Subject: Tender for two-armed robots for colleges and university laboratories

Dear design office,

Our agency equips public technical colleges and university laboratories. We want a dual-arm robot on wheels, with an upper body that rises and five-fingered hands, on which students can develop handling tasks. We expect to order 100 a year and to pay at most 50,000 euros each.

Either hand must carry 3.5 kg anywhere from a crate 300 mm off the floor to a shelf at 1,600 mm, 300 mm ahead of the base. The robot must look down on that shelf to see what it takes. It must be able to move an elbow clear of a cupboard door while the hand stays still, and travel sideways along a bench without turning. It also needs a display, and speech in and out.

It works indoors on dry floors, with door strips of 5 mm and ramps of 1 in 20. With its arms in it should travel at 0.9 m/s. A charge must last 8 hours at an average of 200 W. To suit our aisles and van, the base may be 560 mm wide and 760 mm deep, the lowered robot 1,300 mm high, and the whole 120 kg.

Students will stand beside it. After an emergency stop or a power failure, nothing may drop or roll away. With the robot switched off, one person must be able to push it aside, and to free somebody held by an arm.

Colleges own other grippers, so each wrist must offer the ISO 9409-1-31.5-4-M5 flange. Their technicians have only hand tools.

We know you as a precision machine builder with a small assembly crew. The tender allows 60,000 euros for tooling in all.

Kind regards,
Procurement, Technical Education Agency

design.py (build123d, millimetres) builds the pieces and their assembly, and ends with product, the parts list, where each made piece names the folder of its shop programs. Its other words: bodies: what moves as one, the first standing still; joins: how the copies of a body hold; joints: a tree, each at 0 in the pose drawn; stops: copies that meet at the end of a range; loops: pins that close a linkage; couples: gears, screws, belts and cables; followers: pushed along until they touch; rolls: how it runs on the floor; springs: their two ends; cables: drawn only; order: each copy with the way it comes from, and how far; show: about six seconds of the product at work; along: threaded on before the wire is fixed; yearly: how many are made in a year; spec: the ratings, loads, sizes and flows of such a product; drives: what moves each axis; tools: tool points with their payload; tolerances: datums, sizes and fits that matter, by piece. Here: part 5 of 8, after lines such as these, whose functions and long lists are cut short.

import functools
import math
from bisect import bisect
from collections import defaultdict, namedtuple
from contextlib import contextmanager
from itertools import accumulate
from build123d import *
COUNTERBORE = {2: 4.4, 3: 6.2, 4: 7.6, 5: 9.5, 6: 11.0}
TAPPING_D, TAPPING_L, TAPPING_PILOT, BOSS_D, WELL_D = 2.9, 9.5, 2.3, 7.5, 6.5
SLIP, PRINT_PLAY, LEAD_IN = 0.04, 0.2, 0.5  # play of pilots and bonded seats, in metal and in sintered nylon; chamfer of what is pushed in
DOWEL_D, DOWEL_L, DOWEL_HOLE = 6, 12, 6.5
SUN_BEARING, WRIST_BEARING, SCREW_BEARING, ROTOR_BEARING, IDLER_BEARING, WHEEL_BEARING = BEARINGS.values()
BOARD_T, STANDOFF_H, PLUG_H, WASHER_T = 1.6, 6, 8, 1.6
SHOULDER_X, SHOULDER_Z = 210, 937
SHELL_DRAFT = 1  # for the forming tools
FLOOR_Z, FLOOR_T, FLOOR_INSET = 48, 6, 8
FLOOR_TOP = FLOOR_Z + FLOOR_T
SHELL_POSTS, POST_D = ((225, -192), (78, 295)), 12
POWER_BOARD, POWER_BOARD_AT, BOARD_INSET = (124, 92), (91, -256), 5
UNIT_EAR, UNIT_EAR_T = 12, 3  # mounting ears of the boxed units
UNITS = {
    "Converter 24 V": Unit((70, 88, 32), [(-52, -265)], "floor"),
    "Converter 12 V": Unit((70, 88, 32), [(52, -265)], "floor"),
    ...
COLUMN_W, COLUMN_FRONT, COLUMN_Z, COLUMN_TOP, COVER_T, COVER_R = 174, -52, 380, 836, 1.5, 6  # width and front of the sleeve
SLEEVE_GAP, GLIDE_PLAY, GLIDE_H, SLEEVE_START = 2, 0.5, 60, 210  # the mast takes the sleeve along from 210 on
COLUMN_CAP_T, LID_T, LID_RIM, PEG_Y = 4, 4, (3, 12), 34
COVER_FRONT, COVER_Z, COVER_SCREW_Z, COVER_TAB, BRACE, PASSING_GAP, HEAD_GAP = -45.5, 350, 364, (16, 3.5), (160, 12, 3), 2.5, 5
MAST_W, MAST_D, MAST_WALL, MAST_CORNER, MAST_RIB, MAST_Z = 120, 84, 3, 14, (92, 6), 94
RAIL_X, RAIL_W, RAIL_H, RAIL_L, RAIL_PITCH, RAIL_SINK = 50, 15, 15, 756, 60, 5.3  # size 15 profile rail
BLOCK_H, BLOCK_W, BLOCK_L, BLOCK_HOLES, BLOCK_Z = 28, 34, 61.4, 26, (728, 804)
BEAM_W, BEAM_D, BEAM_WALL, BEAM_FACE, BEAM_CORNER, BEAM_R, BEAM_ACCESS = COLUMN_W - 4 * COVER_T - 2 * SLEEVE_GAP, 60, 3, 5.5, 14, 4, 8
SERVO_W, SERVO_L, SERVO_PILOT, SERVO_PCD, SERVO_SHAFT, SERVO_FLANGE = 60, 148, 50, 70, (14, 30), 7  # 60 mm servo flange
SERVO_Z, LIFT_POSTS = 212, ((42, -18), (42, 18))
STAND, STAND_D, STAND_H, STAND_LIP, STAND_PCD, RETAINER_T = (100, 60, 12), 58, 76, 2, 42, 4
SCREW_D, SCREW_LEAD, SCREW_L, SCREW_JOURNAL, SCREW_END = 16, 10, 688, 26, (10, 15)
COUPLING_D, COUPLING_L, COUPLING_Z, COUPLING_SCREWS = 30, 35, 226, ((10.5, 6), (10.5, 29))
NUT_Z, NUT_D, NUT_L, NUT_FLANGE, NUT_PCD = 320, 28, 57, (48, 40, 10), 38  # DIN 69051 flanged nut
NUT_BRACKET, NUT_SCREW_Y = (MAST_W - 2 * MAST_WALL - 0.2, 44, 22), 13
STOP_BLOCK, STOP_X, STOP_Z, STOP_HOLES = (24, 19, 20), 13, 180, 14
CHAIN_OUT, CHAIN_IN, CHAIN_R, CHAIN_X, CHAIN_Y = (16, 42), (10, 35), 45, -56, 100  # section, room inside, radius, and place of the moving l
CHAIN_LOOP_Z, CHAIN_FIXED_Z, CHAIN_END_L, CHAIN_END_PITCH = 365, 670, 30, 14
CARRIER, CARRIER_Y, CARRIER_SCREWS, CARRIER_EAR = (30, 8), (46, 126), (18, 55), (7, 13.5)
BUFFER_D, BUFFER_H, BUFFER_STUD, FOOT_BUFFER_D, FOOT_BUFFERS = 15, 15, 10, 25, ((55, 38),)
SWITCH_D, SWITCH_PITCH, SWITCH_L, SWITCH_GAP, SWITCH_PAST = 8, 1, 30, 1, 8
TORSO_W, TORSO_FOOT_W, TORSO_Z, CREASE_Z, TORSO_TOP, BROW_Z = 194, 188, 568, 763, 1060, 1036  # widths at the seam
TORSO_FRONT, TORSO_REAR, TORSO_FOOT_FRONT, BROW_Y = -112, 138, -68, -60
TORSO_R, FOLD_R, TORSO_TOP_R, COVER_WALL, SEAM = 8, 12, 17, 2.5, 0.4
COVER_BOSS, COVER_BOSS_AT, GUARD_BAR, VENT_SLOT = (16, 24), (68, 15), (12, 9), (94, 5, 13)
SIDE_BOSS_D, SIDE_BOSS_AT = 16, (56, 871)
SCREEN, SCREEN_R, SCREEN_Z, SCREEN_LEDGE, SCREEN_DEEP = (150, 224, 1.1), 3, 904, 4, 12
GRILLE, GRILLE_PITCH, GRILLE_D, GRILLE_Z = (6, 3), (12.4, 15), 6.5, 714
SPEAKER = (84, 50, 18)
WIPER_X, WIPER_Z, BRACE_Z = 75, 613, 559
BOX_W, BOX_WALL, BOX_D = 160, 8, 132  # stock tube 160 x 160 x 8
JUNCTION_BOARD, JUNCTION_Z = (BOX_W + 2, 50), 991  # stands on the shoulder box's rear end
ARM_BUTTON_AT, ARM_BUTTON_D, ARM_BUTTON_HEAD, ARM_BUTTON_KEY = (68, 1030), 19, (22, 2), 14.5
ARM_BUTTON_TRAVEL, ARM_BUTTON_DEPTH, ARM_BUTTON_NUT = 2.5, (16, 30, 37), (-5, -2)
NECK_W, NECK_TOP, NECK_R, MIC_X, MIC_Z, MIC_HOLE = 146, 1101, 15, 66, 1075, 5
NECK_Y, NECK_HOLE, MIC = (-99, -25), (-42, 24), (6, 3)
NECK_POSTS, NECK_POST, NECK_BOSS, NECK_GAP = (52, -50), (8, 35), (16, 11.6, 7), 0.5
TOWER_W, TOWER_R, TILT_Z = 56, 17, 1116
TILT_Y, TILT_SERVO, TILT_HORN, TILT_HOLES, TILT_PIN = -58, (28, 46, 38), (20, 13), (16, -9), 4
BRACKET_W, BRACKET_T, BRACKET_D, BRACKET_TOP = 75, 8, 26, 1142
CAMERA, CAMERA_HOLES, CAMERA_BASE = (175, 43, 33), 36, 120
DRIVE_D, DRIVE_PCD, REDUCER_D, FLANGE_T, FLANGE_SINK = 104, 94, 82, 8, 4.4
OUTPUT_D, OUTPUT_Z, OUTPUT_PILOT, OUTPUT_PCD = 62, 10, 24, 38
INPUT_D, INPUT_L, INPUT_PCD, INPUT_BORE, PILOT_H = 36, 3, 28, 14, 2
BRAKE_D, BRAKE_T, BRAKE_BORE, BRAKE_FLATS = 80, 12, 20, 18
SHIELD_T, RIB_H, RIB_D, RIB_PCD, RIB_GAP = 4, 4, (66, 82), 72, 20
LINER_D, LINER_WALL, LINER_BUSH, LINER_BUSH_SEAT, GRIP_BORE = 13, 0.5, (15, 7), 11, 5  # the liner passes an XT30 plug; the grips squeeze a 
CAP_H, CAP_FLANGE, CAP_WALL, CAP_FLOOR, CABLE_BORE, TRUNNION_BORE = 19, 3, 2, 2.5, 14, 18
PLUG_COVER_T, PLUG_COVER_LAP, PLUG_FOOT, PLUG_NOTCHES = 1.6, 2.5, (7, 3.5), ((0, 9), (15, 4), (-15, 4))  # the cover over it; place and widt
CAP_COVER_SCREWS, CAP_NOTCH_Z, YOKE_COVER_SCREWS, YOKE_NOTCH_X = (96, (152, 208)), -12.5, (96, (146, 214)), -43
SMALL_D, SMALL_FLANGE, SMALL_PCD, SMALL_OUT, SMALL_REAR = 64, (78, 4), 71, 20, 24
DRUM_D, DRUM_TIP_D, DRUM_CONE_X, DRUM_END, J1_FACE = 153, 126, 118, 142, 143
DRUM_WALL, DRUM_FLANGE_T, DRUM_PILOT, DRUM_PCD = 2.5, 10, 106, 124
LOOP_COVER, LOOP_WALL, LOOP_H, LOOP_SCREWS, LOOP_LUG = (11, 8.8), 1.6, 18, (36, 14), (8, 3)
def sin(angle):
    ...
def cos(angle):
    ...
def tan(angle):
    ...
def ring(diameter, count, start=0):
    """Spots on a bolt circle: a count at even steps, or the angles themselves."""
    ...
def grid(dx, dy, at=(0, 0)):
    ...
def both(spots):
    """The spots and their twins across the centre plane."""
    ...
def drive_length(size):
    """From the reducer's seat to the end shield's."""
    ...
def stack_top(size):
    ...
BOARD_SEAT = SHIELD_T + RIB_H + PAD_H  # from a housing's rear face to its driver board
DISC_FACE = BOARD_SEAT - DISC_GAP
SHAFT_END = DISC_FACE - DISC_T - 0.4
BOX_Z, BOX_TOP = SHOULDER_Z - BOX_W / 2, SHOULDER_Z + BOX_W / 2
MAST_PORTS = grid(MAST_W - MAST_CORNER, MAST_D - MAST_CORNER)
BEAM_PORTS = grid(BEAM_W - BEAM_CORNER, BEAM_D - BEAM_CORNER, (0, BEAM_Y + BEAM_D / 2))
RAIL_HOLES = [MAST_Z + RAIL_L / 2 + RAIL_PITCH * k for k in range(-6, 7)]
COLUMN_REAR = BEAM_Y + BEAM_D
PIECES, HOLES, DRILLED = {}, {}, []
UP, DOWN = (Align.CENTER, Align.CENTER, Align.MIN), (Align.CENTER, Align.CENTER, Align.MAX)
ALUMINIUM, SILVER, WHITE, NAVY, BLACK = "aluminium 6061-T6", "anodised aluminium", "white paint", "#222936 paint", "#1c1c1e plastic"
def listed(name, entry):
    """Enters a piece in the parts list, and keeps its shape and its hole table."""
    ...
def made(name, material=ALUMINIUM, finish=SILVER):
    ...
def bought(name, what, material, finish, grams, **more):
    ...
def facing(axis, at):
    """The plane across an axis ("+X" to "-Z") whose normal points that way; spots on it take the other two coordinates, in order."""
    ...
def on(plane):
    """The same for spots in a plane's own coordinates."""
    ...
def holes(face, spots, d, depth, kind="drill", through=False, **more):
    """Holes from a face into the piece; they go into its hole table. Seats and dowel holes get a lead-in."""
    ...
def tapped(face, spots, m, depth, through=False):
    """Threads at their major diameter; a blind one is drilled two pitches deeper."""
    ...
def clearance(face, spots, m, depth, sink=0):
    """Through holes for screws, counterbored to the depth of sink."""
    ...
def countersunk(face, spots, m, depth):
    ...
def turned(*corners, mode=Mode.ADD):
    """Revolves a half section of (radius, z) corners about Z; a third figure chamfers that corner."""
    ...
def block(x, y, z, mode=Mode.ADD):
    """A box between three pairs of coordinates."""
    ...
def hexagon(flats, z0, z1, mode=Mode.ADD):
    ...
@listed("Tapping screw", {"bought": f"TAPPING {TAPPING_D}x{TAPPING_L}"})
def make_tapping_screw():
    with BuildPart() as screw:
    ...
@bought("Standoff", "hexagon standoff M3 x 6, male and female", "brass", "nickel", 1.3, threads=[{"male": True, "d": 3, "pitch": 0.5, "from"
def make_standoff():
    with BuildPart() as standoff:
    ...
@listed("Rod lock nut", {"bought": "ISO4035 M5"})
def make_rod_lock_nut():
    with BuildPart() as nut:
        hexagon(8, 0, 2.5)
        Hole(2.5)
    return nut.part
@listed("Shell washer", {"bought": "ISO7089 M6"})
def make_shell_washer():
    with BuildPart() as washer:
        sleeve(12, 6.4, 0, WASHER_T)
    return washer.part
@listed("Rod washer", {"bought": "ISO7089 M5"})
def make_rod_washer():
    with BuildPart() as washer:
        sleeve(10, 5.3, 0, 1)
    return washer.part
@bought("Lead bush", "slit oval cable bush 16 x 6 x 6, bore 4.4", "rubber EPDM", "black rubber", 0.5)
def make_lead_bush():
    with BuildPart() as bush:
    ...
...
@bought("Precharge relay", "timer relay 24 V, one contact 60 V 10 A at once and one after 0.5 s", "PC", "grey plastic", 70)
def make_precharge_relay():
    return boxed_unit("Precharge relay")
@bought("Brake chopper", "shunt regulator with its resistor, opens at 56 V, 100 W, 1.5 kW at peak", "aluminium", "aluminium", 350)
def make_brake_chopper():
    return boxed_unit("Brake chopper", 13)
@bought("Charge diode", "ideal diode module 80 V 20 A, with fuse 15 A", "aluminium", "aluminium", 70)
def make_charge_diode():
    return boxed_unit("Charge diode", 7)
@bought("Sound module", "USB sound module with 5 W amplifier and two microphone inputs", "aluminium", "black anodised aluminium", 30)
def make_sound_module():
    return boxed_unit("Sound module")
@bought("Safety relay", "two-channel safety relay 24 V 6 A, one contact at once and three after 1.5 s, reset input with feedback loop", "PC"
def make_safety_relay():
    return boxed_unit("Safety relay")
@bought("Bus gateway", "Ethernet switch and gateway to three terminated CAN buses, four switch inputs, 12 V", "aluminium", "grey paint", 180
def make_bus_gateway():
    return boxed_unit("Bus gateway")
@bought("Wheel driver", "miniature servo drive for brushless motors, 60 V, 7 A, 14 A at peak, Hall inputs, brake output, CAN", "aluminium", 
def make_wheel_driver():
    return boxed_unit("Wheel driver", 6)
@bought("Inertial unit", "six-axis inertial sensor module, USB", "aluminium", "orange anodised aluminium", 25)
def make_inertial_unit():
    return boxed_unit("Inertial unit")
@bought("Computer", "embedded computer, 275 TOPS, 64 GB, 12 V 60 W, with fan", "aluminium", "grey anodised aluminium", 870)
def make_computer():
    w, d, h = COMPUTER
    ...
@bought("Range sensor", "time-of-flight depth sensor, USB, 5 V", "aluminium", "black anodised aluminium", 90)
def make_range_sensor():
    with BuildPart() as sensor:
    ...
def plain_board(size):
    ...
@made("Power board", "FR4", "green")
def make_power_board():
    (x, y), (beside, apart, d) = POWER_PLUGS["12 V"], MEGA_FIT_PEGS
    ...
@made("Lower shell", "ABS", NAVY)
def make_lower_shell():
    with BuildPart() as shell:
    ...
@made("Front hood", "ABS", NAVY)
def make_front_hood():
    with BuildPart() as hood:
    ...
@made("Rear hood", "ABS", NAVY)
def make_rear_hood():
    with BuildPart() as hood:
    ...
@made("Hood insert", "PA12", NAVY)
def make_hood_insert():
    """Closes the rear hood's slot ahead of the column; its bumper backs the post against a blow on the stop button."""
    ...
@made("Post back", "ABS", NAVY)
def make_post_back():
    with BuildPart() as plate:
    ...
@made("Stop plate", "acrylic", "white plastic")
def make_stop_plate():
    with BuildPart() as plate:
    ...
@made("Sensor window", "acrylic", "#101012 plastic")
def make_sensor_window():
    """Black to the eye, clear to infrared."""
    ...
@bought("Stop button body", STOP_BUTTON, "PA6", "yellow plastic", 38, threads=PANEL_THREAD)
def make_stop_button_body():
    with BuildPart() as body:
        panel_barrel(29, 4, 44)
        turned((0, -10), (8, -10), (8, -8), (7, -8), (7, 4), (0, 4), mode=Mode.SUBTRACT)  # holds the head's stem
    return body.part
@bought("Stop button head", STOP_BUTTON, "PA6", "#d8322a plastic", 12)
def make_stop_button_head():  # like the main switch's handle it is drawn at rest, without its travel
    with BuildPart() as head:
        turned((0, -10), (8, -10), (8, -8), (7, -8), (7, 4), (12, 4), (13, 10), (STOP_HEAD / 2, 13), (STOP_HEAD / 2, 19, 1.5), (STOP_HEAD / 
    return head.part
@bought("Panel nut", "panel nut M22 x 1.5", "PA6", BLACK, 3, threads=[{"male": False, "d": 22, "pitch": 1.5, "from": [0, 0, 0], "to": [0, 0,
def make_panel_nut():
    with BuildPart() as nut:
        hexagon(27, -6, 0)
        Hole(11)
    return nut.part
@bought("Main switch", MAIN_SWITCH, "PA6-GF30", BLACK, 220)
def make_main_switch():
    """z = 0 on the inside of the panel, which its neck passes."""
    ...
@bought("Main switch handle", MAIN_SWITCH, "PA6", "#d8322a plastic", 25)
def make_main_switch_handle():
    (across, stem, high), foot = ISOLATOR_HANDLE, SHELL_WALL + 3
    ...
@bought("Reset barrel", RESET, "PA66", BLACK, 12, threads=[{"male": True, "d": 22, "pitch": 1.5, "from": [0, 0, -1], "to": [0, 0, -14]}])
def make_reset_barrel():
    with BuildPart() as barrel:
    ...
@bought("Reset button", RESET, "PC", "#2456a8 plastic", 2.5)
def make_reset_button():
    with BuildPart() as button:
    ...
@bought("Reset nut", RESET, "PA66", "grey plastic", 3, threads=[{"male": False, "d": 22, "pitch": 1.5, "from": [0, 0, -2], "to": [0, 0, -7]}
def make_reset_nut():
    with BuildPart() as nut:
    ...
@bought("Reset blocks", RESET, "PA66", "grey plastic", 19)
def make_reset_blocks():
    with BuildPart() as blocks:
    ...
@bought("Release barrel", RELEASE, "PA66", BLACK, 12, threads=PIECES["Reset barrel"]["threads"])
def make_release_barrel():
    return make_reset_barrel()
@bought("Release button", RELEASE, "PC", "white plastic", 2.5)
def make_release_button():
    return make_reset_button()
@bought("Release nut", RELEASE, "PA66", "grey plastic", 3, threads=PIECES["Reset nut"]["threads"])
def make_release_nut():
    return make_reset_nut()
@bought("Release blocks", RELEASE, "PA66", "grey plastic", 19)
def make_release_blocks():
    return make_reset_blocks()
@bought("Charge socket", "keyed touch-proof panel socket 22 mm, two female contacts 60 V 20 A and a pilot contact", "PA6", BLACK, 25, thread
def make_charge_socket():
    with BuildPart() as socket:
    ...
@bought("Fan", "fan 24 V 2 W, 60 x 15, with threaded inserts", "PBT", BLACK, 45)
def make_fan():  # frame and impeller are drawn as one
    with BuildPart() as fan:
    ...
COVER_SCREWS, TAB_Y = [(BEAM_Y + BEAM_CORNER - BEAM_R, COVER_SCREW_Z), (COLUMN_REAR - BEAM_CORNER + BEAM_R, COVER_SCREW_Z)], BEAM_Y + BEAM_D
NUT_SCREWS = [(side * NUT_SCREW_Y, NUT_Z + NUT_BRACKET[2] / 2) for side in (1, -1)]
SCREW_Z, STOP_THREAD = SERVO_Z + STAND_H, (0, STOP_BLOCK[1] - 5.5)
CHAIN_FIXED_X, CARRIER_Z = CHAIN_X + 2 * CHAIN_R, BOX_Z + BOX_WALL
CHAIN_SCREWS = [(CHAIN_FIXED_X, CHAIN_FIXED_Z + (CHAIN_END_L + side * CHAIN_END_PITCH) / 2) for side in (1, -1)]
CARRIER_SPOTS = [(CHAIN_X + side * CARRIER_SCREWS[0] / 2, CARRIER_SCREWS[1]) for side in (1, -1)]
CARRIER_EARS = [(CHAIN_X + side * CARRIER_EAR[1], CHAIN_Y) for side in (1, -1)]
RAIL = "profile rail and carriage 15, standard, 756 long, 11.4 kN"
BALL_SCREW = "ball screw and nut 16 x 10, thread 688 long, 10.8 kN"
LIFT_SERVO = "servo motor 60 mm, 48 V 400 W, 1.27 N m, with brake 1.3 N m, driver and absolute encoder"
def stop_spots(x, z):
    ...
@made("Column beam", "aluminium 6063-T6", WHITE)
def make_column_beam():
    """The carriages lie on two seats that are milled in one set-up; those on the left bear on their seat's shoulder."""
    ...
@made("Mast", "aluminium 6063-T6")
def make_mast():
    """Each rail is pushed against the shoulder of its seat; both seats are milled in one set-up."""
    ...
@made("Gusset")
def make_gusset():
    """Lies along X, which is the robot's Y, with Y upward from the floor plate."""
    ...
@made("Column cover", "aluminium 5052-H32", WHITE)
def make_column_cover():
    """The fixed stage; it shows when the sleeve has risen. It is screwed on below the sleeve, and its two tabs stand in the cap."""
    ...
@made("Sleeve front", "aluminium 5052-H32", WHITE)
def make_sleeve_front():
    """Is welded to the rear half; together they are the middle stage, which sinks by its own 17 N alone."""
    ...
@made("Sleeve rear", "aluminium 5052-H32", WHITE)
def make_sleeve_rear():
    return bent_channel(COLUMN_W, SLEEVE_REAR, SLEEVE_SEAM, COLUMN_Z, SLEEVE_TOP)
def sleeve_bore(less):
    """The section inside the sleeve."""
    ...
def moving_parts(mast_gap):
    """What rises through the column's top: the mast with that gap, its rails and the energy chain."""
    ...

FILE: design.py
@made("Sleeve glide", "PA12", "white plastic")
def make_sleeve_glide():
    """Is bonded into the sleeve's foot and slides on the fixed stage; under the cap it ends the sleeve's travel."""
    with BuildPart() as glide:
        with BuildSketch(Plane.XY.offset(COLUMN_Z)):
            add(sleeve_bore(PRINT_PLAY))
            with Locations((0, (COVER_FRONT + COLUMN_REAR) / 2)):
                RectangleRounded(BEAM_W + 2 * (COVER_T + GLIDE_PLAY), COLUMN_REAR - COVER_FRONT + 2 * GLIDE_PLAY, BEAM_R + GLIDE_PLAY, mode=Mode.SUBTRACT)
        extrude(amount=GLIDE_H)
    return glide.part


@made("Sleeve lid", "PA12", "white plastic")
def make_sleeve_lid():
    """Is bonded into the sleeve's top and slides on the mast, whose two pegs lift it."""
    rim, high = LID_RIM
    with BuildPart() as lid:
        extrude(sleeve_bore(PRINT_PLAY), amount=high)
        extrude(Pos(0, 0, LID_T) * sleeve_bore(rim), amount=high, mode=Mode.SUBTRACT)
        extrude(moving_parts(GLIDE_PLAY), amount=high, mode=Mode.SUBTRACT)
        holes(facing("+Z", high), BEAM_PORTS, 10, high, through=True)  # the cap's screws pass
    return lid.part


@made("Column cap", "PA12", "white plastic")
def make_column_cap():
    """Tops the fixed stage, inside the sleeve, which it guides and whose lid rests on it."""
    with BuildPart() as cap:
        with BuildSketch() as outline:
            add(sleeve_bore(GLIDE_PLAY))
            with Locations((0, COVER_FRONT)):
                Rectangle(COLUMN_W, COLUMN_W, align=(Align.CENTER, Align.MAX), mode=Mode.SUBTRACT)
            add(moving_parts(HEAD_GAP), mode=Mode.SUBTRACT)  # the heads of the nut bracket's screws pass too
            Rectangle(MAST_W + 2 * HEAD_GAP, COLUMN_W, align=(Align.CENTER, Align.MAX), mode=Mode.SUBTRACT)
            with Locations((0, PEG_Y)):
                Rectangle(MAST_W + 2 * (BUFFER_H + PASSING_GAP), BUFFER_D + 2 * PASSING_GAP, mode=Mode.SUBTRACT)
            with Locations(*both([((BEAM_W + COVER_T) / 2, TAB_Y)])):
                Rectangle(COVER_T + 2 * PRINT_PLAY, COVER_TAB[0] + 2 * PRINT_PLAY, mode=Mode.SUBTRACT)
        extrude(amount=COLUMN_CAP_T)
        countersunk(facing("+Z", COLUMN_CAP_T), BEAM_PORTS, 4, COLUMN_CAP_T)
    return cap.part


@made("Column brace", "mild steel S235", "zinc steel")
def make_column_brace():
    """Stiffens the sleeve's front where the torso passes close; z = 0 on the sheet."""
    long, high, thick = BRACE
    with BuildPart() as brace:
        with BuildSketch():
            RectangleRounded(long, high, 2)
        extrude(amount=thick)
        tapped(facing("+Z", thick), both([(WIPER_X, 0)]), 3, thick, through=True)
    return brace.part


def rail_section(play):
    w, waist, h = RAIL_W / 2 + play, RAIL_W / 2 - 2 + play, RAIL_H
    half = [(w, -play), (w, 0.45 * h), (waist, 0.58 * h), (waist, 0.68 * h), (w, 0.8 * h), (w, 0.95 * h + play), (w - 0.05 * h, h + play)]
    with BuildSketch(Plane.YZ) as section:
        Polygon(*half, *((-y, z) for y, z in half[::-1]), align=None)
    return section.sketch


@bought("Profile rail", RAIL, "bearing steel", "ground steel", 1096)
def make_profile_rail():
    with BuildPart() as rail:
        extrude(rail_section(0), amount=RAIL_L / 2, both=True)
        clearance(facing("+Z", RAIL_H), [(z - MAST_Z - RAIL_L / 2, 0) for z in RAIL_HOLES], 4, RAIL_H, RAIL_SINK)
    return rail.part


@bought("Rail carriage", RAIL, "bearing steel", "ground steel", 180)
def make_rail_carriage():
    with BuildPart() as carriage:
        block((-19.7, 19.7), (-BLOCK_W / 2, BLOCK_W / 2), (4.3, BLOCK_H))
        block((-BLOCK_L / 2, BLOCK_L / 2), (0.5 - BLOCK_W / 2, BLOCK_W / 2 - 0.5), (4.3, BLOCK_H - 1.2))  # end caps
        extrude(rail_section(0.15), amount=BLOCK_L, both=True, mode=Mode.SUBTRACT)
        tapped(facing("+Z", BLOCK_H), grid(BLOCK_HOLES, BLOCK_HOLES), 4, 5)
    return carriage.part


@made("Lift post", finish="aluminium")
def make_lift_post():
    return post(POST_D, SERVO_Z - FLOOR_TOP, 6)


@made("Screw stand")
def make_screw_stand():
    """The motor hangs under it; its tower holds the coupling and the screw's two bearings."""
    seat = 2 * SCREW_BEARING.width
    with BuildPart() as stand:
        with BuildSketch():
            RectangleRounded(*STAND[:2], MAST_CORNER)
        extrude(amount=STAND[2])
        Cylinder(STAND_D / 2, STAND_H, align=UP)
        holes(facing("-Z", 0), [(0, 0)], SERVO_PILOT, STAND_H - seat - STAND_LIP, "bore")
        holes(facing("+Z", STAND_H), [(0, 0)], SCREW_BEARING.outer, seat, "bore")
        holes(facing("+Z", STAND_H - seat), [(0, 0)], SCREW_BEARING.outer - 3, STAND_LIP, "pocket", through=True)
        holes(facing("-Y", -STAND_D / 2), [(x, COUPLING_Z - SERVO_Z + z) for x, z in COUPLING_SCREWS], 12, STAND_D / 4, through=True)  # to reach the coupling's screws
        tapped(facing("-Z", 0), ring(SERVO_PCD, 4, 45), 5, STAND[2], through=True)
        clearance(facing("-Z", 0), LIFT_POST_SPOTS, 6, STAND[2])
        tapped(facing("+Z", STAND_H), ring(STAND_PCD, 4, 45), 4, 10)
    return stand.part


@made("Bearing retainer")
def make_bearing_retainer():
    with BuildPart() as retainer:
        with BuildSketch():
            Circle(STAND_D / 2 - 1)
            Circle(SCREW_BEARING.outer / 2 - 2, mode=Mode.SUBTRACT)
        extrude(amount=RETAINER_T)
        clearance(facing("+Z", RETAINER_T), ring(STAND_PCD, 4, 45), 4, RETAINER_T)
    return retainer.part


@bought("Lift motor", LIFT_SERVO, "aluminium", "black anodised aluminium", 1750)
def make_lift_motor():
    with BuildPart() as motor:
        Box(SERVO_W, SERVO_W, SERVO_L, align=DOWN)
        with Locations(*[(x, y, -SERVO_FLANGE) for x, y in ring(SERVO_PCD + 12, 4, 45)]):
            Cylinder(12, SERVO_L, align=DOWN, mode=Mode.SUBTRACT)
        turned((0, 0), ((SERVO_PILOT - SLIP) / 2, 0), ((SERVO_PILOT - SLIP) / 2, 3, LEAD_IN), (0, 3))
        clearance(facing("+Z", 0), ring(SERVO_PCD, 4, 45), 5, SERVO_FLANGE)
        holes(facing("+Z", 3), [(0, 0)], SERVO_SHAFT[0] + 0.1, 43)
    return motor.part


@bought("Lift motor shaft", LIFT_SERVO, "steel", "bright steel", 85)
def make_lift_motor_shaft():
    with BuildPart() as shaft:
        turned((0, -39.95), (SERVO_SHAFT[0] / 2, -39.95), (SERVO_SHAFT[0] / 2, SERVO_SHAFT[1], LEAD_IN), (0, SERVO_SHAFT[1]))
    return shaft.part


@bought("Coupling", "clamping jaw coupling 30 x 35, bores 14 and 10, 7 N m", "aluminium", "aluminium", 50)
def make_coupling():
    with BuildPart() as coupling:
        turned((SERVO_SHAFT[0] / 2, 0), (COUPLING_D / 2, 0, 1), (COUPLING_D / 2, COUPLING_L, 1), (SCREW_END[0] / 2, COUPLING_L), (SCREW_END[0] / 2, COUPLING_L / 2), (SERVO_SHAFT[0] / 2, COUPLING_L / 2))
        for x, z in COUPLING_SCREWS:
            block((0, COUPLING_D), (-0.5, 0.5), (z - 6, z + 6), Mode.SUBTRACT)  # slit
        clearance(facing("-Y", -COUPLING_D / 2), COUPLING_SCREWS, 3, COUPLING_D / 2, COUPLING_D / 2 - 4)
        tapped(facing("-Y", -0.5), COUPLING_SCREWS, 3, COUPLING_D / 2, through=True)
    return coupling.part


@bought("Ball screw", BALL_SCREW, "bearing steel", "bright steel", 1040, threads=[{"male": True, "d": 12, "pitch": 1, "from": [0, 0, -SCREW_JOURNAL], "to": [0, 0, -15]}])
def make_ball_screw():  # drawn without its groove
    end = -SCREW_JOURNAL - SCREW_END[1]
    with BuildPart() as screw:
        turned((0, end), (SCREW_END[0] / 2, end, LEAD_IN), (SCREW_END[0] / 2, -SCREW_JOURNAL), (SCREW_BEARING.bore / 2, -SCREW_JOURNAL, LEAD_IN), (SCREW_BEARING.bore / 2, 0),
               (SCREW_D / 2, 0, 0.3), (SCREW_D / 2, SCREW_L, 0.8), (0, SCREW_L))
    return screw.part


@bought("Ball nut", BALL_SCREW, "bearing steel", "grey steel", 241)
def make_ball_nut():
    across, flats, thick = NUT_FLANGE
    with BuildPart() as nut:
        Cylinder(across / 2, thick, align=DOWN)
        Box(across, flats, thick, align=DOWN, mode=Mode.INTERSECT)
        turned((0, 0), ((NUT_D - SLIP) / 2, 0), ((NUT_D - SLIP) / 2, NUT_L - thick, 0.8), (0, NUT_L - thick))
        clearance(facing("+Z", 0), ring(NUT_PCD, 4, 45), 5, thick)
        Hole(SCREW_D / 2 + 0.2)
    return nut.part


@bought("Bearing nut", "precision lock nut M12 x 1, with locking screw", "steel", "blackened steel", 9, threads=[{"male": False, "d": 12, "pitch": 1, "from": [0, 0, 0], "to": [0, 0, -8]}])
def make_bearing_nut():
    with BuildPart() as nut:
        hexagon(19, -8, -2.5)
        Cylinder(8.4, 3, align=DOWN)
        Hole(SCREW_BEARING.bore / 2)
    return nut.part


@made("Nut bracket")
def make_nut_bracket():
    """Its length is milled to suit the bore of each lot of masts."""
    w, d, h = NUT_BRACKET
    with BuildPart() as bracket:
        with BuildSketch():
            RectangleRounded(w, d, 2)
        extrude(amount=h)
        holes(facing("-Z", 0), [(0, 0)], NUT_D, h, "bore", through=True)
        tapped(facing("-Z", 0), ring(NUT_PCD, 4, 45), 5, 12)
        for way, side in (("+X", 1), ("-X", -1)):
            tapped(facing(way, side * w / 2), [(y, h / 2) for y, _ in NUT_SCREWS], 6, 15)
    return bracket.part


@made("Stop block")
def make_stop_block():
    """The one on the beam carries the upper buffer; the one on the mast meets it, and trips the limit switches."""
    w, reach, h = STOP_BLOCK
    with BuildPart() as stop:
        with BuildSketch():
            RectangleRounded(w, h, 2)
        extrude(amount=reach)
        clearance(facing("+Z", reach), stop_spots(0, 0), 4, reach, reach - 6)
        tapped(facing("-Y", -h / 2), [STOP_THREAD], 4, h, through=True)
    return stop.part


CHAIN = "energy chain 10 x 35 inside, 16 x 42 outside, radius 45, 940 long, opens along its outside, with end brackets and strain reliefs"


def chain_section(x):
    with BuildSketch() as section, Locations((x, CHAIN_Y)):
        Rectangle(*CHAIN_OUT)
        Rectangle(*CHAIN_IN, mode=Mode.SUBTRACT)
    return section.sketch


@bought("Energy chain", CHAIN, "PA6", BLACK, 330)
def make_energy_chain():  # drawn at rest and without its links
    """Hangs in the beam; over the stroke its loop climbs by 300."""
    with BuildPart() as chain:
        for x, top in ((CHAIN_X, CARRIER_Z - CHAIN_END_L), (CHAIN_FIXED_X, CHAIN_FIXED_Z)):
            extrude(Pos(0, 0, CHAIN_LOOP_Z) * chain_section(x), amount=top - CHAIN_LOOP_Z)
        revolve(Pos(0, 0, CHAIN_LOOP_Z) * chain_section(CHAIN_FIXED_X), Axis((CHAIN_X + CHAIN_R, 0, CHAIN_LOOP_Z), (0, 1, 0)), 180)
    return chain.part


@bought("Chain fixed end", CHAIN, "PA6", BLACK, 12)
def make_chain_fixed_end():
    wall, top = COLUMN_REAR - BEAM_WALL, CHAIN_FIXED_Z + CHAIN_END_L
    with BuildPart() as end:
        extrude(Pos(0, 0, CHAIN_FIXED_Z) * chain_section(CHAIN_FIXED_X), amount=CHAIN_END_L)
        block((CHAIN_FIXED_X - CHAIN_OUT[0] / 2, CHAIN_FIXED_X + CHAIN_OUT[0] / 2), (CHAIN_Y + CHAIN_OUT[1] / 2, wall), (CHAIN_FIXED_Z, top))
        tapped(facing("+Y", wall), CHAIN_SCREWS, 4, wall - CHAIN_Y - CHAIN_IN[1] / 2, through=True)  # brass inserts
    return end.part


@bought("Chain moving end", CHAIN, "PA6", BLACK, 12)
def make_chain_moving_end():
    with BuildPart() as end:
        extrude(Pos(0, 0, CARRIER_Z) * chain_section(CHAIN_X), amount=-CHAIN_END_L)
        for x, y in CARRIER_EARS:
            block((CHAIN_X + math.copysign(CHAIN_OUT[0] / 2, x - CHAIN_X), x + math.copysign(5, x - CHAIN_X)), (y - 6, y + 6), (CARRIER_Z - CARRIER_EAR[0], CARRIER_Z))
        tapped(facing("+Z", CARRIER_Z), CARRIER_EARS, 4, CARRIER_EAR[0], through=True)  # brass inserts
    return end.part


@made("Chain carrier", finish="aluminium")
def make_chain_carrier():
    """Stands out of the shoulder box's rear end; the chain hangs on it, and the cables rise through it."""
    (wide, thick), (y0, y1) = CARRIER, CARRIER_Y
    with BuildPart() as carrier:
        with BuildSketch():
            with Locations((CHAIN_X, (y0 + y1) / 2)):
                RectangleRounded(wide, y1 - y0, 3)
            with Locations((CHAIN_X, CHAIN_Y)):
                SlotCenterToCenter(2 * CARRIER_EAR[1], 2 * CARRIER_EAR[0])
                RectangleRounded(CHAIN_IN[0] + 3, CHAIN_IN[1] + 3, 2, mode=Mode.SUBTRACT)
        extrude(amount=thick)
        clearance(facing("+Z", thick), CARRIER_SPOTS, 5, thick)
        clearance(facing("+Z", thick), CARRIER_EARS, 4, thick)
    return carrier.part


@bought("Top buffer", "rubber buffer 15 x 15, stud M4 x 10", "rubber", "black rubber", 6, threads=[{"male": True, "d": 4, "pitch": 0.7, "from": [0, 0, 0], "to": [0, 0, -BUFFER_STUD]}])
def make_top_buffer():
    with BuildPart() as buffer:
        turned((0, -BUFFER_STUD), (2, -BUFFER_STUD, 0.4), (2, 0), (BUFFER_D / 2, 0), (BUFFER_D / 2, BUFFER_H, 1.5), (0, BUFFER_H))
    return buffer.part


@bought("Foot buffer", "rubber buffer 25 x 40, tapped M6 in a bonded steel plate", "rubber", "black rubber", 30)
def make_foot_buffer():
    with BuildPart() as buffer:
        turned((0, 0), (FOOT_BUFFER_D / 2, 0), (FOOT_BUFFER_D / 2, MAST_Z - FLOOR_TOP, 1.5), (0, MAST_Z - FLOOR_TOP))
        tapped(facing("-Z", 0), [(0, 0)], 6, 8)
    return buffer.part


@bought("Limit switch", "inductive proximity switch M8 x 1 x 30, two-wire, 2 mm on any metal, 10 to 30 V", "stainless steel", "stainless steel", 10,
        threads=[{"male": True, "d": SWITCH_D, "pitch": SWITCH_PITCH, "from": [0, 0, 0], "to": [0, 0, SWITCH_L]}])
def make_limit_switch():
    """Is screwed in to leave 1 mm of air, and locked."""
    with BuildPart() as switch:
        turned((0, 0), (SWITCH_D / 2, 0, LEAD_IN), (SWITCH_D / 2, SWITCH_L, LEAD_IN), (0, SWITCH_L))
    return switch.part


@listed("Switch lock nut", {"bought": f"ISO4035 M{SWITCH_D}x{SWITCH_PITCH}"})
def make_switch_lock_nut():
    with BuildPart() as nut:
        hexagon(13, 0, 4)
        Hole(SWITCH_D / 2)
    return nut.part


# ================================================================ torso and head
JUNCTION_SPOTS = grid(*(v - 2 * BOARD_INSET for v in JUNCTION_BOARD))
BELLY_SLOPE = math.degrees(math.atan2(TORSO_FOOT_FRONT - TORSO_FRONT, CREASE_Z - TORSO_Z))
BOSS_SPOTS = grid(*(2 * v for v in COVER_BOSS_AT))
TILT_SEAT = TOWER_W / 2 - TILT_SERVO[2]
HORN_X = BRACKET_W / 2 - BRACKET_T


def belly(z):
    """The plane on the front cover's slanted face, at that height."""
    return Plane((0, TORSO_FOOT_FRONT - (z - TORSO_Z) * tan(BELLY_SLOPE), z), x_dir=(1, 0, 0), z_dir=(0, -cos(BELLY_SLOPE), -sin(BELLY_SLOPE)))


def crown(y):
    """The plane on the torso's drafted top, that far from the seam."""
    return Plane((0, y, TORSO_TOP - abs(y) * tan(SHELL_DRAFT)), x_dir=(1, 0, 0), z_dir=(0, math.copysign(sin(SHELL_DRAFT), y), cos(SHELL_DRAFT)))


TORSO_TAPER = (TORSO_W - TORSO_FOOT_W) / 2 / (TORSO_TOP - TORSO_Z)


def flank(side):
    """The way in which a side wall of the front (-1) or rear (1) cover leans in; its length is the slope."""
    return Vector(0, side * tan(SHELL_DRAFT), -TORSO_TAPER)


@made("Shoulder box", finish="aluminium")
def make_shoulder_box():
    with BuildPart() as box:
        with BuildSketch(Plane.XZ):
            Rectangle(BOX_W, BOX_W)
            Rectangle(BOX_W - 2 * BOX_WALL, BOX_W - 2 * BOX_WALL, mode=Mode.SUBTRACT)
        extrude(amount=BOX_D / 2, both=True)
        for way, side in (("+X", 1), ("-X", -1)):
            holes(facing(way, side * BOX_W / 2), [(0, 0)], DRUM_PILOT, BOX_WALL, "pocket", through=True)
            tapped(facing(way, side * BOX_W / 2), DRUM_SPOTS, 5, BOX_WALL, through=True)
            tapped(facing(way, side * BOX_W / 2), [(y, z - SHOULDER_Z) for y, z in both([SIDE_BOSS_AT])], 4, BOX_WALL, through=True)
        floor, top = facing("-Z", -BOX_W / 2), facing("+Z", BOX_W / 2)
        clearance(floor, MAST_PORTS, 6, BOX_WALL)
        holes(floor, [(0, 0)], SCREW_D + 8, BOX_WALL, through=True)  # the screw's tip
        tapped(floor, CARRIER_SPOTS, 5, BOX_WALL, through=True)
        holes(top, MAST_PORTS + CARRIER_SPOTS, 11, BOX_WALL, through=True)  # for the driver
        tapped(top, BOSS_SPOTS + unit_spots("box"), 4, BOX_WALL, through=True)
        tapped(top, both([NECK_POSTS]), 5, BOX_WALL, through=True)
        tapped(facing("+Y", BOX_D / 2), [(x, JUNCTION_Z - SHOULDER_Z + z) for x, z in JUNCTION_SPOTS], 3, 7)
    return box.part


@made("Junction board", "FR4", "green")
def make_junction_board():
    return plain_board(JUNCTION_BOARD)


@functools.cache
def torso_form(side, wall=0.0, past=0.0):
    """The front (-1) or rear (1) half of the torso: its outside, or its inside if the wall is given, which runs past the seam and the foot."""
    face, seam, foot, low = (TORSO_FRONT, TORSO_REAR)[side > 0] - side * wall, side * (SEAM / 2 - past), TORSO_Z - past, TORSO_Z - past - 10
    less, half = wall + side * seam * tan(SHELL_DRAFT), TORSO_FOOT_W / 2 + (low - TORSO_Z) * TORSO_TAPER
    with BuildPart() as form:
        with BuildSketch(Plane((0, seam, 0), x_dir=(-side, 0, 0), z_dir=(0, side, 0))) as section:
            Polygon((less - half, low), (half - less, low), (TORSO_W / 2 - less, TORSO_TOP - less), (less - TORSO_W / 2, TORSO_TOP - less), align=None)
            fillet(section.vertices().group_by(Axis.Y)[-1], TORSO_TOP_R - less)
        extrude(amount=abs(face - seam), taper=SHELL_DRAFT)
        split(bisect_by=Plane.XY.offset(foot))
        if side < 0:
            for plane in (belly(TORSO_Z), Plane((0, TORSO_FRONT, BROW_Z), z_dir=(0, BROW_Z - crown(BROW_Y).origin.Z, BROW_Y - TORSO_FRONT))):
                split(bisect_by=plane.offset(-wall), keep=Keep.BOTTOM)
            fillet(form.edges().filter_by(Axis.X).filter_by(lambda e: abs(e.center().Y - face) < 0.01), FOLD_R - wall)
        skin = form.faces().filter_by(lambda f: side * f.normal_at().Y > 0.3)
        fillet([e for e in skin.edges() if e.center().Z > foot + 1 and (abs(e.center().X) > 1 or e.center().Z > TORSO_TOP - wall - 3)], TORSO_R - wall)
    return form.part


def torso_cover(side):
    with BuildPart() as cover:
        add(torso_form(side))
        add(torso_form(side, COVER_WALL, 1), mode=Mode.SUBTRACT)
        with BuildSketch(Plane.YZ), Locations((0, SHOULDER_Z)):
            Circle(DRUM_D / 2 + 1)
        extrude(amount=TORSO_W, both=True, mode=Mode.SUBTRACT)
        holes(facing("+Z", TORSO_TOP), both([(COVER_BOSS_AT[0], side * COVER_BOSS_AT[1])]), COUNTERBORE[4], COVER_WALL + 1, through=True)
        for way, x in (("+X", TORSO_W / 2), ("-X", -TORSO_W / 2)):
            holes(facing(way, x), [(side * SIDE_BOSS_AT[0], SIDE_BOSS_AT[1])], COUNTERBORE[4], 2 * COVER_WALL + 0.5, through=True)
    return cover.part


@made("Torso front cover", "ABS", WHITE)
def make_torso_front_cover():
    (w, h, glass), (columns, rows), (dx, dy) = SCREEN, GRILLE, GRILLE_PITCH
    with BuildPart() as cover:
        add(torso_cover(-1))
        for grown, deep in ((0.4, glass), (0.4 - SCREEN_LEDGE, SCREEN_DEEP)):
            with BuildSketch(Plane.XZ.offset(-TORSO_FRONT)), Locations((0, SCREEN_Z)):
                RectangleRounded(w + 2 * grown, h + 2 * grown, SCREEN_R)
            extrude(amount=-deep, mode=Mode.SUBTRACT)
        holes(on(belly(GRILLE_Z)), [((i - (columns - 1) / 2) * dx, (j - (rows - 1) / 2) * dy) for i in range(columns) for j in range(rows)], GRILLE_D, COVER_WALL + 0.5, through=True)
        clearance(on(belly(WIPER_Z)), both([(WIPER_X, 0)]), 3, COVER_WALL + 0.5)
        holes(on(crown(NECK_POSTS[1])), both([(NECK_POSTS[0], 0)]), NECK_BOSS[0] + 2, COVER_WALL + 0.5, through=True)
        holes(on(crown(NECK_HOLE[0])), [(0, 0)], NECK_HOLE[1], COVER_WALL + 0.5, through=True)
    return cover.part


@made("Torso rear cover", "ABS", WHITE)
def make_torso_rear_cover():
    with BuildPart() as cover:
        add(torso_cover(1))
        with BuildSketch(Plane((0, TORSO_REAR, SHOULDER_Z), x_dir=(1, 0, 0), z_dir=(0, 1, 0))):
            with GridLocations(1, VENT_SLOT[2], 1, 7):
                SlotOverall(*VENT_SLOT[:2])
        extrude(amount=-COVER_WALL, mode=Mode.SUBTRACT)
        holes(facing("+Y", TORSO_REAR), both([ARM_BUTTON_AT]), ARM_BUTTON_D + 0.2, COVER_WALL, "pocket", through=True)
    return cover.part


ARM_BUTTON = "panel push button 19 mm, momentary, flush, 5 A"


@bought("Arm button body", ARM_BUTTON, "stainless steel 304", "stainless steel", 21.6, threads=[{"male": True, "d": ARM_BUTTON_D, "pitch": 1, "from": [0, 0, 0], "to": [0, 0, -ARM_BUTTON_DEPTH[0]]}])
def make_arm_button_body():
    (head, high), (thread, deep, tabs), r = ARM_BUTTON_HEAD, ARM_BUTTON_DEPTH, ARM_BUTTON_D / 2
    with BuildPart() as body:
        turned((0, -deep), (r - 1, -deep), (r - 1, -thread), (r, -thread), (r, 0), (head / 2, 0), (head / 2, high, 0.8), (0, high))
        holes(facing("+Z", high), [(0, 0)], ARM_BUTTON_KEY + 0.2, ARM_BUTTON_TRAVEL + 2.6)
        with Locations((0, 0, -deep)), GridLocations(r / 2, 1, 3, 1):
            Box(0.5, 2.8, tabs - deep, align=DOWN)
    return body.part


@bought("Arm button", ARM_BUTTON, "stainless steel 304", "stainless steel", 3.6)
def make_arm_button():
    high = ARM_BUTTON_HEAD[1]
    with BuildPart() as button:
        turned((0, high - 2.5), (ARM_BUTTON_KEY / 2, high - 2.5), (ARM_BUTTON_KEY / 2, high + 0.3, 0.25), (0, high + 0.3))
    return button.part


@bought("Arm button nut", ARM_BUTTON, "nickel brass", "nickel", 4.2, threads=[{"male": False, "d": ARM_BUTTON_D, "pitch": 1, "from": [0, 0, ARM_BUTTON_NUT[1]], "to": [0, 0, ARM_BUTTON_NUT[0]]}])
def make_arm_button_nut():
    with BuildPart() as nut:
        hexagon(ARM_BUTTON_HEAD[0], *ARM_BUTTON_NUT)
        Hole(ARM_BUTTON_D / 2 + SLIP)
    return nut.part


@made("Cover boss", "PA12", BLACK)
def make_cover_boss():
    """Is bonded into a torso cover and stands on the shoulder box; +Y points away from the seam."""
    top = crown(COVER_BOSS_AT[1]).offset(-COVER_WALL)
    with BuildPart() as boss:
        with BuildSketch():
            RectangleRounded(*COVER_BOSS, 3)
        extrude(amount=TORSO_TOP - BOX_TOP)
        split(bisect_by=Plane(top.origin - (0, COVER_BOSS_AT[1], BOX_TOP), z_dir=top.z_dir), keep=Keep.BOTTOM)
        clearance(facing("+Z", TORSO_TOP - BOX_TOP), [(0, 0)], 4, TORSO_TOP - BOX_TOP, TORSO_TOP - BOX_TOP - 5)
    return boss.part


@made("Side boss", "PA12", BLACK)
def make_side_boss():
    """Is bonded to a torso cover's side wall while it is screwed to the shoulder box; that wall leans in toward +X."""
    y, z = SIDE_BOSS_AT
    high = (TORSO_FOOT_W - BOX_W) / 2 + (z - TORSO_Z) * TORSO_TAPER - y * tan(SHELL_DRAFT) - COVER_WALL
    with BuildPart() as boss:
        Cylinder(SIDE_BOSS_D / 2, high + 1, align=UP)
        split(bisect_by=Plane((0, 0, high), z_dir=(flank(1).length, 0, 1)), keep=Keep.BOTTOM)
        clearance(facing("+Z", high + 1), [(0, 0)], 4, high + 1, high - 4)
    return boss.part


@made("Column guard", "PA12", WHITE)
def make_column_guard():
    """Closes the gap between the front cover and the column against fingers."""
    inside, (wide, thick) = belly(WIPER_Z).offset(-COVER_WALL), GUARD_BAR
    with BuildPart() as guard:
        with Locations(inside):
            Box(2 * WIPER_X + wide, wide, thick, align=DOWN)
        z = inside.offset(-thick).origin.Z
        block((-WIPER_X - 3, WIPER_X + 3), (inside.offset(-thick + 2).origin.Y, COLUMN_FRONT - 3), (z - 5, z - 2))
        holes(on(inside), both([(WIPER_X, 0)]), TAPPING_PILOT, thick - 0.8)
    return guard.part


@bought("Screen", "10 inch touch display module, 12 V 6 W, one USB-C inlet for picture and touch, one USB outlet, bonded cover glass", "glass", "#040405 plastic", 330)
def make_screen():
    w, h, glass = SCREEN
    with BuildPart() as screen:
        with BuildSketch():
            RectangleRounded(w, h, SCREEN_R)
        extrude(amount=-glass)
        with BuildSketch():
            RectangleRounded(w - 2 * SCREEN_LEDGE, h - 2 * SCREEN_LEDGE, SCREEN_R)
        extrude(amount=-SCREEN_DEEP)
    return screen.part


@bought("Speaker", "enclosed loudspeaker 84 x 50 x 18, 4 ohm, 5 W, with adhesive rim", "ABS", BLACK, 60)
def make_speaker():
    """z = 0 on its rim; it sounds toward +Z."""
    w, h, deep = SPEAKER
    with BuildPart() as speaker:
        for rim, down, mode in ((0, deep, Mode.ADD), (5, 2, Mode.SUBTRACT)):
            with BuildSketch():
                RectangleRounded(w - 2 * rim, h - 2 * rim, 8 - rim)
            extrude(amount=-down, mode=mode)
    return speaker.part


def tilt_section(play):
    """The tilt servo seen along X."""
    wide, high, _ = TILT_SERVO
    with BuildSketch(Plane.YZ) as section:
        Circle(wide / 2 + play)
        Rectangle(wide + 2 * play, high - wide / 2 + play, align=(Align.CENTER, Align.MAX))
    return section.sketch

@made("Neck", "PA12", WHITE)
def make_neck():
    """A hood with two microphones, and a tower for the tilt servo. It stands on the shoulder box's two posts, clear of the cover."""
    (y0, y1), (boss, well, floor), foot = NECK_Y, NECK_BOSS, BOX_TOP + NECK_POST[1]
    with BuildPart() as neck:
        for wall, mode in ((0, Mode.ADD), (COVER_WALL, Mode.SUBTRACT)):
            with BuildSketch(Plane.XZ.offset(-y0 - wall)) as front:
                with Locations((0, BROW_Z)):
                    Rectangle(NECK_W - 2 * wall, NECK_TOP - BROW_Z - wall, align=(Align.CENTER, Align.MIN))
                fillet(front.vertices().group_by(Axis.Y)[-1], NECK_R - wall)
            extrude(amount=y0 - y1 + 2 * wall, mode=mode)
        with BuildSketch(Plane.YZ), Locations((0, NECK_GAP)):  # its edge follows the torso's brow
            Polygon((TORSO_FRONT, BROW_Z - 1), (0, BROW_Z - 1), (0, TORSO_TOP), (BROW_Y, crown(BROW_Y).origin.Z), (TORSO_FRONT, BROW_Z), align=None)
        extrude(amount=NECK_W, both=True, mode=Mode.SUBTRACT)
        with Locations(*[(x, y, foot) for x, y in both([NECK_POSTS])]):
            Cylinder(boss / 2, NECK_TOP - 1 - foot, align=UP)
        holes(facing("+Z", NECK_TOP), both([NECK_POSTS]), well, NECK_TOP - foot - floor)
        countersunk(facing("+Z", foot + floor), both([NECK_POSTS]), 5, floor)  # the cones centre it
        with BuildSketch(Plane.YZ):
            with Locations((TILT_Y, TILT_Z)):
                Circle(TOWER_R)
                Rectangle(2 * TOWER_R, TILT_Z - NECK_TOP + 1, align=(Align.CENTER, Align.MAX))
        extrude(amount=TOWER_W / 2, both=True)
        extrude(Pos(TILT_SEAT, TILT_Y, TILT_Z) * tilt_section(0.3), amount=HORN_X + 0.5 - TILT_SEAT, dir=(1, 0, 0), mode=Mode.SUBTRACT)
        side = facing("-X", -TOWER_W / 2)
        clearance(side, [(TILT_Y + s * TILT_HOLES[0] / 2, TILT_Z + TILT_HOLES[1]) for s in (1, -1)], 3, TILT_SEAT + TOWER_W / 2, TILT_SEAT + TOWER_W / 2 - 5)
        holes(side, [(TILT_Y, TILT_Z)], TILT_PIN + PRINT_PLAY, 10)
        for x, z in both([(MIC_X, MIC_Z)]):
            holes(facing("-Y", y0), [(x, z)], MIC_HOLE, COVER_WALL, through=True)
        holes(facing("+Y", y1), [(0, MIC_Z + 8)], 12, COVER_WALL, through=True)  # the camera's cable
    return neck.part


@bought("Neck post", "hexagon standoff M5 x 35, male and female", "steel", "zinc steel", 14, threads=[{"male": True, "d": 5, "pitch": 0.8, "from": [0, 0, 0], "to": [0, 0, -BOX_WALL]}])
def make_neck_post():
    flats, high = NECK_POST
    with BuildPart() as standoff:
        hexagon(flats, 0, high)
        Cylinder(2.5, BOX_WALL, align=DOWN)
        tapped(facing("+Z", high), [(0, 0)], 5, 11)
    return standoff.part


@bought("Microphone", "electret microphone capsule 6 x 3", "aluminium", "black plastic", 0.3)
def make_microphone():
    with BuildPart() as capsule:
        Cylinder(MIC[0] / 2 + 0.5, MIC[1], align=UP)
    return capsule.part


TILT = "smart servo 28 x 46 x 38, 2 N m, 24 V, on the CAN bus, with absolute encoder"


@bought("Tilt servo case", TILT, "aluminium", BLACK, 76)
def make_tilt_servo_case():
    with BuildPart() as case:
        extrude(Pos(TILT_SEAT, 0, 0) * tilt_section(0), amount=TILT_SERVO[2], dir=(1, 0, 0))
        holes(facing("+X", TOWER_W / 2), [(0, 0)], TILT_HORN[0] + 0.1, 6.55)
        tapped(facing("-X", TILT_SEAT), [(s * TILT_HOLES[0] / 2, TILT_HOLES[1]) for s in (1, -1)], 3, 6)
    return case.part


@bought("Tilt servo horn", TILT, "aluminium", "aluminium", 6)
def make_tilt_servo_horn():
    with BuildPart() as horn:
        with Locations(facing("+X", HORN_X)((0, 0))):
            Cylinder(TILT_HORN[0] / 2, HORN_X - TOWER_W / 2 + 6.5, align=DOWN)
        tapped(facing("+X", HORN_X), both([(TILT_HORN[1] / 2, 0)]), 3, 6)
    return horn.part


@made("Camera bracket", "PA12", WHITE)
def make_camera_bracket():
    """Its origin lies on the tilt axis."""
    top = BRACKET_TOP - TILT_Z
    with BuildPart() as bracket:
        with BuildSketch(Plane.YZ):
            Circle(BRACKET_D / 2)
            Rectangle(BRACKET_D, top, align=(Align.CENTER, Align.MIN))
        extrude(amount=BRACKET_W / 2, both=True)
        block((-HORN_X, HORN_X), (-BRACKET_D, BRACKET_D), (-BRACKET_D, top - BRACKET_T), Mode.SUBTRACT)
        clearance(facing("+X", BRACKET_W / 2), both([(TILT_HORN[1] / 2, 0)]), 3, BRACKET_T, 3)
        with BuildSketch(Plane.YZ.offset(-HORN_X)), Locations((0, -BRACKET_D / 2)):  # open below, so that the camera lifts off its pin
            SlotCenterToCenter(BRACKET_D, TILT_PIN + PRINT_PLAY, rotation=90)
        extrude(amount=-BRACKET_T, mode=Mode.SUBTRACT)
        clearance(facing("-Z", top - BRACKET_T), both([(CAMERA_HOLES / 2, 0)]), 3, BRACKET_T, 3.4)
    return bracket.part


STEREO = "stereo camera 175 x 43 x 33, 120 mm baseline, USB 3"


@bought("Camera case", STEREO, "aluminium", "grey anodised aluminium", 205)
def make_camera_case():
    w, d, h = CAMERA
    with BuildPart() as case:
        with BuildSketch(Plane.XZ):
            with Locations((0, h / 2)):
                SlotOverall(w, h)
        extrude(amount=d / 2, both=True)
        fillet(case.faces().sort_by(Axis.Y)[-1].edges(), 5)
        with BuildSketch(Plane.XZ.offset(d / 2)):
            with Locations((0, h / 2)):
                SlotOverall(w - 6, h - 6)
        extrude(amount=-2, mode=Mode.SUBTRACT)
        tapped(facing("-Z", 0), both([(CAMERA_HOLES / 2, 0)]), 3, 6.5)
    return case.part


@bought("Camera glass", STEREO, "glass", "#050506 plastic", 24)
def make_camera_glass():
    w, d, h = CAMERA
    with BuildPart() as glass:
        with BuildSketch(Plane.XZ.offset(d / 2 - 2)):
            with Locations((0, h / 2)):
                SlotOverall(w - 6, h - 6)
        extrude(amount=1.8)
        holes(facing("-Y", 0.2 - d / 2), both([(CAMERA_BASE / 2, h / 2)]), 16, 0.5)  # lenses
    return glass.part


# ================================================================ putting it together
PLACES, BODIES = defaultdict(list), defaultdict(list, base=[])
JOINTS, JOINS, DRIVES, COUPLES, FOLLOWERS, LOOPS, STOPS, SPRINGS, TOOLS, CABLES, ORDER = [], [], [], [], [], [], [], [], [], [], [[]]
X, Y, Z = Vector(1, 0, 0), Vector(0, 1, 0), Vector(0, 0, 1)
FLIP, HALF_TURN, ALONG = Rot(180, 0, 0), Rot(0, 0, 180), Rot(0, 90, 0)  # ALONG turns Z onto a link's X
REACH, LONG_REACH = 150, 1000
STANDARDS = {"Cap screw": "ISO4762", "Button screw": "ISO7380", "Countersunk screw": "ISO10642"}
CAP, BUTTON, SUNK = STANDARDS
PATCH = "nylon patch"  # locks the screws of covers and cases, whose ABS or PC liquid thread lock would crack

class Frame(namedtuple("Frame", "body place hand", defaults=(Location(), 1))):
    """A place on a body. With hand = -1 it is the mirror image of that place, for the right arm."""

    def __mul__(self, where):
        return self._replace(place=self.place * (where.location if isinstance(where, Plane) else where))

    def of(self, body):
        return self._replace(body=body)

    def point(self, *at):
        x, y, z = (self.place * Pos(*at)).position
        return [self.hand * x, y, z]

    def way(self, way):
        return [b - a for a, b in zip(self.point(0, 0, 0), self.point(*Vector(way).normalized()))]

    def path(self, *corners):
        return [self * Pos(*corner) for corner in corners]

    def copy(self, name):
        """Sets a copy of a piece here, and gives the copy's name."""
        if name not in PIECES:
            name += " left" if self.hand > 0 else " right"
        PLACES[name].append(Plane(self.point(0, 0, 0), self.way(X), self.way(Z)).location)
        BODIES[self.body].append(f"{name}-{len(PLACES[name])}")
        return BODIES[self.body][-1]

    def step(self, copies, way=Z, travel=REACH):
        ORDER[-1].append({"put": list(copies), "from": self.way(way), "travel": travel})
        return copies

    def put(self, name, way=Z, travel=REACH, **join):
        """A copy in a step of its own; glue=other or press=other joins it."""
        copy, = self.step([self.copy(name)], way, travel)
        JOINS.extend([copy, other, how] for how, other in join.items())
        return copy

    def several(self, name, face, spots, travel=REACH, **join):
        """Copies on the spots of a face, all from that side."""
        copies = (self * face(spots[0])).step([(self * face(spot)).copy(name) for spot in spots], Z, travel)
        JOINS.extend([copy, other, how] for copy in copies for how, other in join.items())
        return copies

    def screws(self, kind, m, length, face, spots=((0, 0),), lock="thread lock"):
        PIECES.setdefault(name := f"{kind} M{m}x{length}, {lock}", {"bought": f"{STANDARDS[kind]} M{m}x{length}"})
        return self.several(name, face, spots)

    def dowels(self, d, length, face, spots, into, how="press"):
        PIECES.setdefault(name := f"Dowel {d}x{length}", {"bought": f"ISO2338 {d}x{length}"})
        return self.several(name, face, spots, **{how: into})

    def bearing(self, number, shaft_body, way=Z, travel=REACH):
        """Its outer ring stays on this body; gives the outer and the inner ring."""
        names = [f"Bearing {number} {which} ring" for which in ("outer", "inner")]
        PIECES.update({name: {"bought": f"BEARING {number}"} for name in names})
        return self.step([self.copy(names[0]), self.of(shaft_body).copy(names[1])], way, travel)

    def joint(self, name, moves, axis=Z, span=None, kind="hinge", drawn=0):
        JOINTS.append({"name": name, "type": kind, "on": self.body, "moves": moves, "at": self.point(0, 0, 0), "axis": self.way(axis * self.hand if kind == "hinge" else axis)})
        if span:
            JOINTS[-1]["range"] = [end - drawn for end in span]

    def loop(self, other):
        LOOPS.append({"between": [self.body, other], "at": self.point(0, 0, 0), "axis": self.way(Y)})

    @contextmanager
    def aside(self, name, way=Z, travel=REACH):
        """What is put inside is built on the bench first, and then comes in as one."""
        ORDER.append([])
        yield
        steps = ORDER.pop()
        ORDER[-1].append({"group": name, "steps": steps})
        self.step(["@" + name], way, travel)


def drive(joint, by, rated, peak, speed, brake=False):
    DRIVES.append({"joint": joint, "by": list(by), "rated": rated, "peak": peak, "speed": speed, "brake": brake})


def build_drive(seat, size, housing, joint, output, cap=True, through=True):
    """Fills a housing: seat is the drive's frame on it, output the same frame as the next link has turned it. The harness goes on through the liner, or else out of the cap."""
    kind, length, rotor = size.name.capitalize(), drive_length(size), seat.of(f"{joint} rotor")
    stack, shield, web = Pos(0, 0, stack_top(size)), seat * Pos(0, 0, -length), -size.gear - INPUT_L - 3
    stator, _ = seat.step([(seat * stack).copy(f"{kind} motor {part}") for part in ("stator", "windings")], -Z)
    case, flange, sun = seat.step([seat.copy(f"{kind} reducer housing"), output.copy(f"{kind} reducer output"), rotor.copy(f"{kind} reducer input")])
    seat.screws(CAP, 4, 12, facing("+Z", FLANGE_T - FLANGE_SINK), flange_spots(size))
    output.dowels(DOWEL_D, DOWEL_L, facing("+Z", OUTPUT_Z - DOWEL_L / 2), OUTPUT_DOWELS, flange)
    with seat.aside(f"{joint} rotor", -Z):
        shaft = rotor.put(f"{kind} rotor shaft")
        magnets = (rotor * stack).put(f"{kind} motor rotor", -Z, glue=shaft)
        (rotor * Pos(0, 0, LINER_BUSH_SEAT - LINER_BUSH[1] - length - SHAFT_END)).put("Liner bush", -Z, press=shaft)
    rotor.screws(CAP, 3, 10, facing("-Z", web - 5), INPUT_SPOTS)
    with seat.aside(f"{joint} end shield", -Z):
        plate = shield.put("End shield")
        shield.several("Lead bush", lambda spot: Pos(*spot, PILOT_H), LEAD_SPOTS, press=plate)
        outer, inner = (shield * Pos(0, 0, PILOT_H - ROTOR_BEARING.width)).bearing("6803", rotor.body)
        brake = shield * Pos(0, 0, PILOT_H)
        brake.step([brake.copy("Brake body"), brake.of(rotor.body).copy("Brake disc")])
        brake.screws(CAP, 3, 16, facing("+Z", BRAKE_T - 4.5), BRAKE_SPOTS)
    JOINS.extend([[stator, housing, "glue"], [outer, plate, "glue"], [inner, shaft, "press"]])
    (shield.of(rotor.body) * Pos(0, 0, -DISC_FACE)).put("Rotor encoder disc", -Z, press=shaft)
    with seat.aside(f"{joint} liner", -Z):
        liner = output.put(f"{kind} cable liner", press=flange)
        (output * Pos(0, 0, -length - DISC_FACE)).put("Output encoder disc", -Z, glue=liner)
    board = shield * Pos(0, 0, -BOARD_SEAT) * FLIP
    if through:
        with board.aside(f"{joint} driver"):
            board.put("Board grommet", snap=board.put("Driver board"))
    else:
        board.put("Driver board")
    board.screws(BUTTON, 3, 8, facing("+Z", BOARD_T), DRIVER_SPOTS)
    seat.joint(rotor.body, rotor.body)
    sense = Vector(JOINTS[-1]["axis"]).dot(Vector(next(j["axis"] for j in JOINTS if j["name"] == joint)))
    COUPLES.append({"follows": rotor.body, "drive": joint, "ratio": round(sense) * size.ratio, "between": [sun, flange], "unit": True})
    drive(joint, [stator, magnets], size.rated, size.peak, size.speed, brake=True)
    if cap:
        lid = (shield * Pos(0, 0, -SHIELD_T)).put("Drive cap", -Z)
        if not through:
            shield.several("Cap bush", facing("-Z", -SHIELD_T - CAP_H - 1 - IDLER_BEARING.width), [(0, 0)], REACH / 10, press=lid)
        shield.screws(CAP, 4, 16, facing("-Z", -SHIELD_T - CAP_FLANGE), CAP_SPOTS)
        (shield * Pos(0, 0, -SHIELD_T)).put("Cap plug cover", -Z)
        shield.screws(CAP, 2, 6, facing("-Z", -SHIELD_T - CAP_FLANGE - PLUG_FOOT[1]), ring(*CAP_COVER_SCREWS))
        return lid


def small_actuator(seat, output, kind="Small"):
    parts = seat.step([seat.copy(f"{kind} actuator case"), output.copy(f"{kind} actuator output")])
    seat.screws(CAP, 3, 10, facing("+Z", SMALL_FLANGE[1]), SMALL_SPOTS)
    return parts


def idler(cheek, cap, cap_body):
    """The bearing on a drive's cap; the idler cheek slips over it, and off again."""
    _, inner = cheek.bearing("6805", cap_body)
    JOINS.append([inner, cap, "press"])


def loop_cover(cheek):
    cheek.put("Loop cover")
    cheek.screws(BUTTON, 3, 8, facing("+Z", LOOP_LUG[1]), LOOP_SPOTS)


def board_on_standoffs(top, name, spots):
    top.several("Standoff", facing("+Z", 0), spots)
    (top * Pos(0, 0, STANDOFF_H)).put(name)
    top.screws(BUTTON, 3, 6, facing("+Z", STANDOFF_H + BOARD_T), spots)


def boxed_units(top, carrier):
    for name, unit in UNITS.items():
        if unit.on == carrier:
            top.several(name, lambda spot: Pos(*spot), unit.spots)
    top.screws(BUTTON, 4, 8, facing("+Z", UNIT_EAR_T), unit_spots(carrier), PATCH)


# ---------------------------------------------------------------- base
BASE, LIFT, SLEEVE, SPRUNG = Frame("base"), Frame("lift"), Frame("sleeve"), Frame("rear suspension")
UNDER_FLOOR, ON_FLOOR = facing("-Z", FLOOR_Z), facing("+Z", FLOOR_TOP)
TYRES = {}
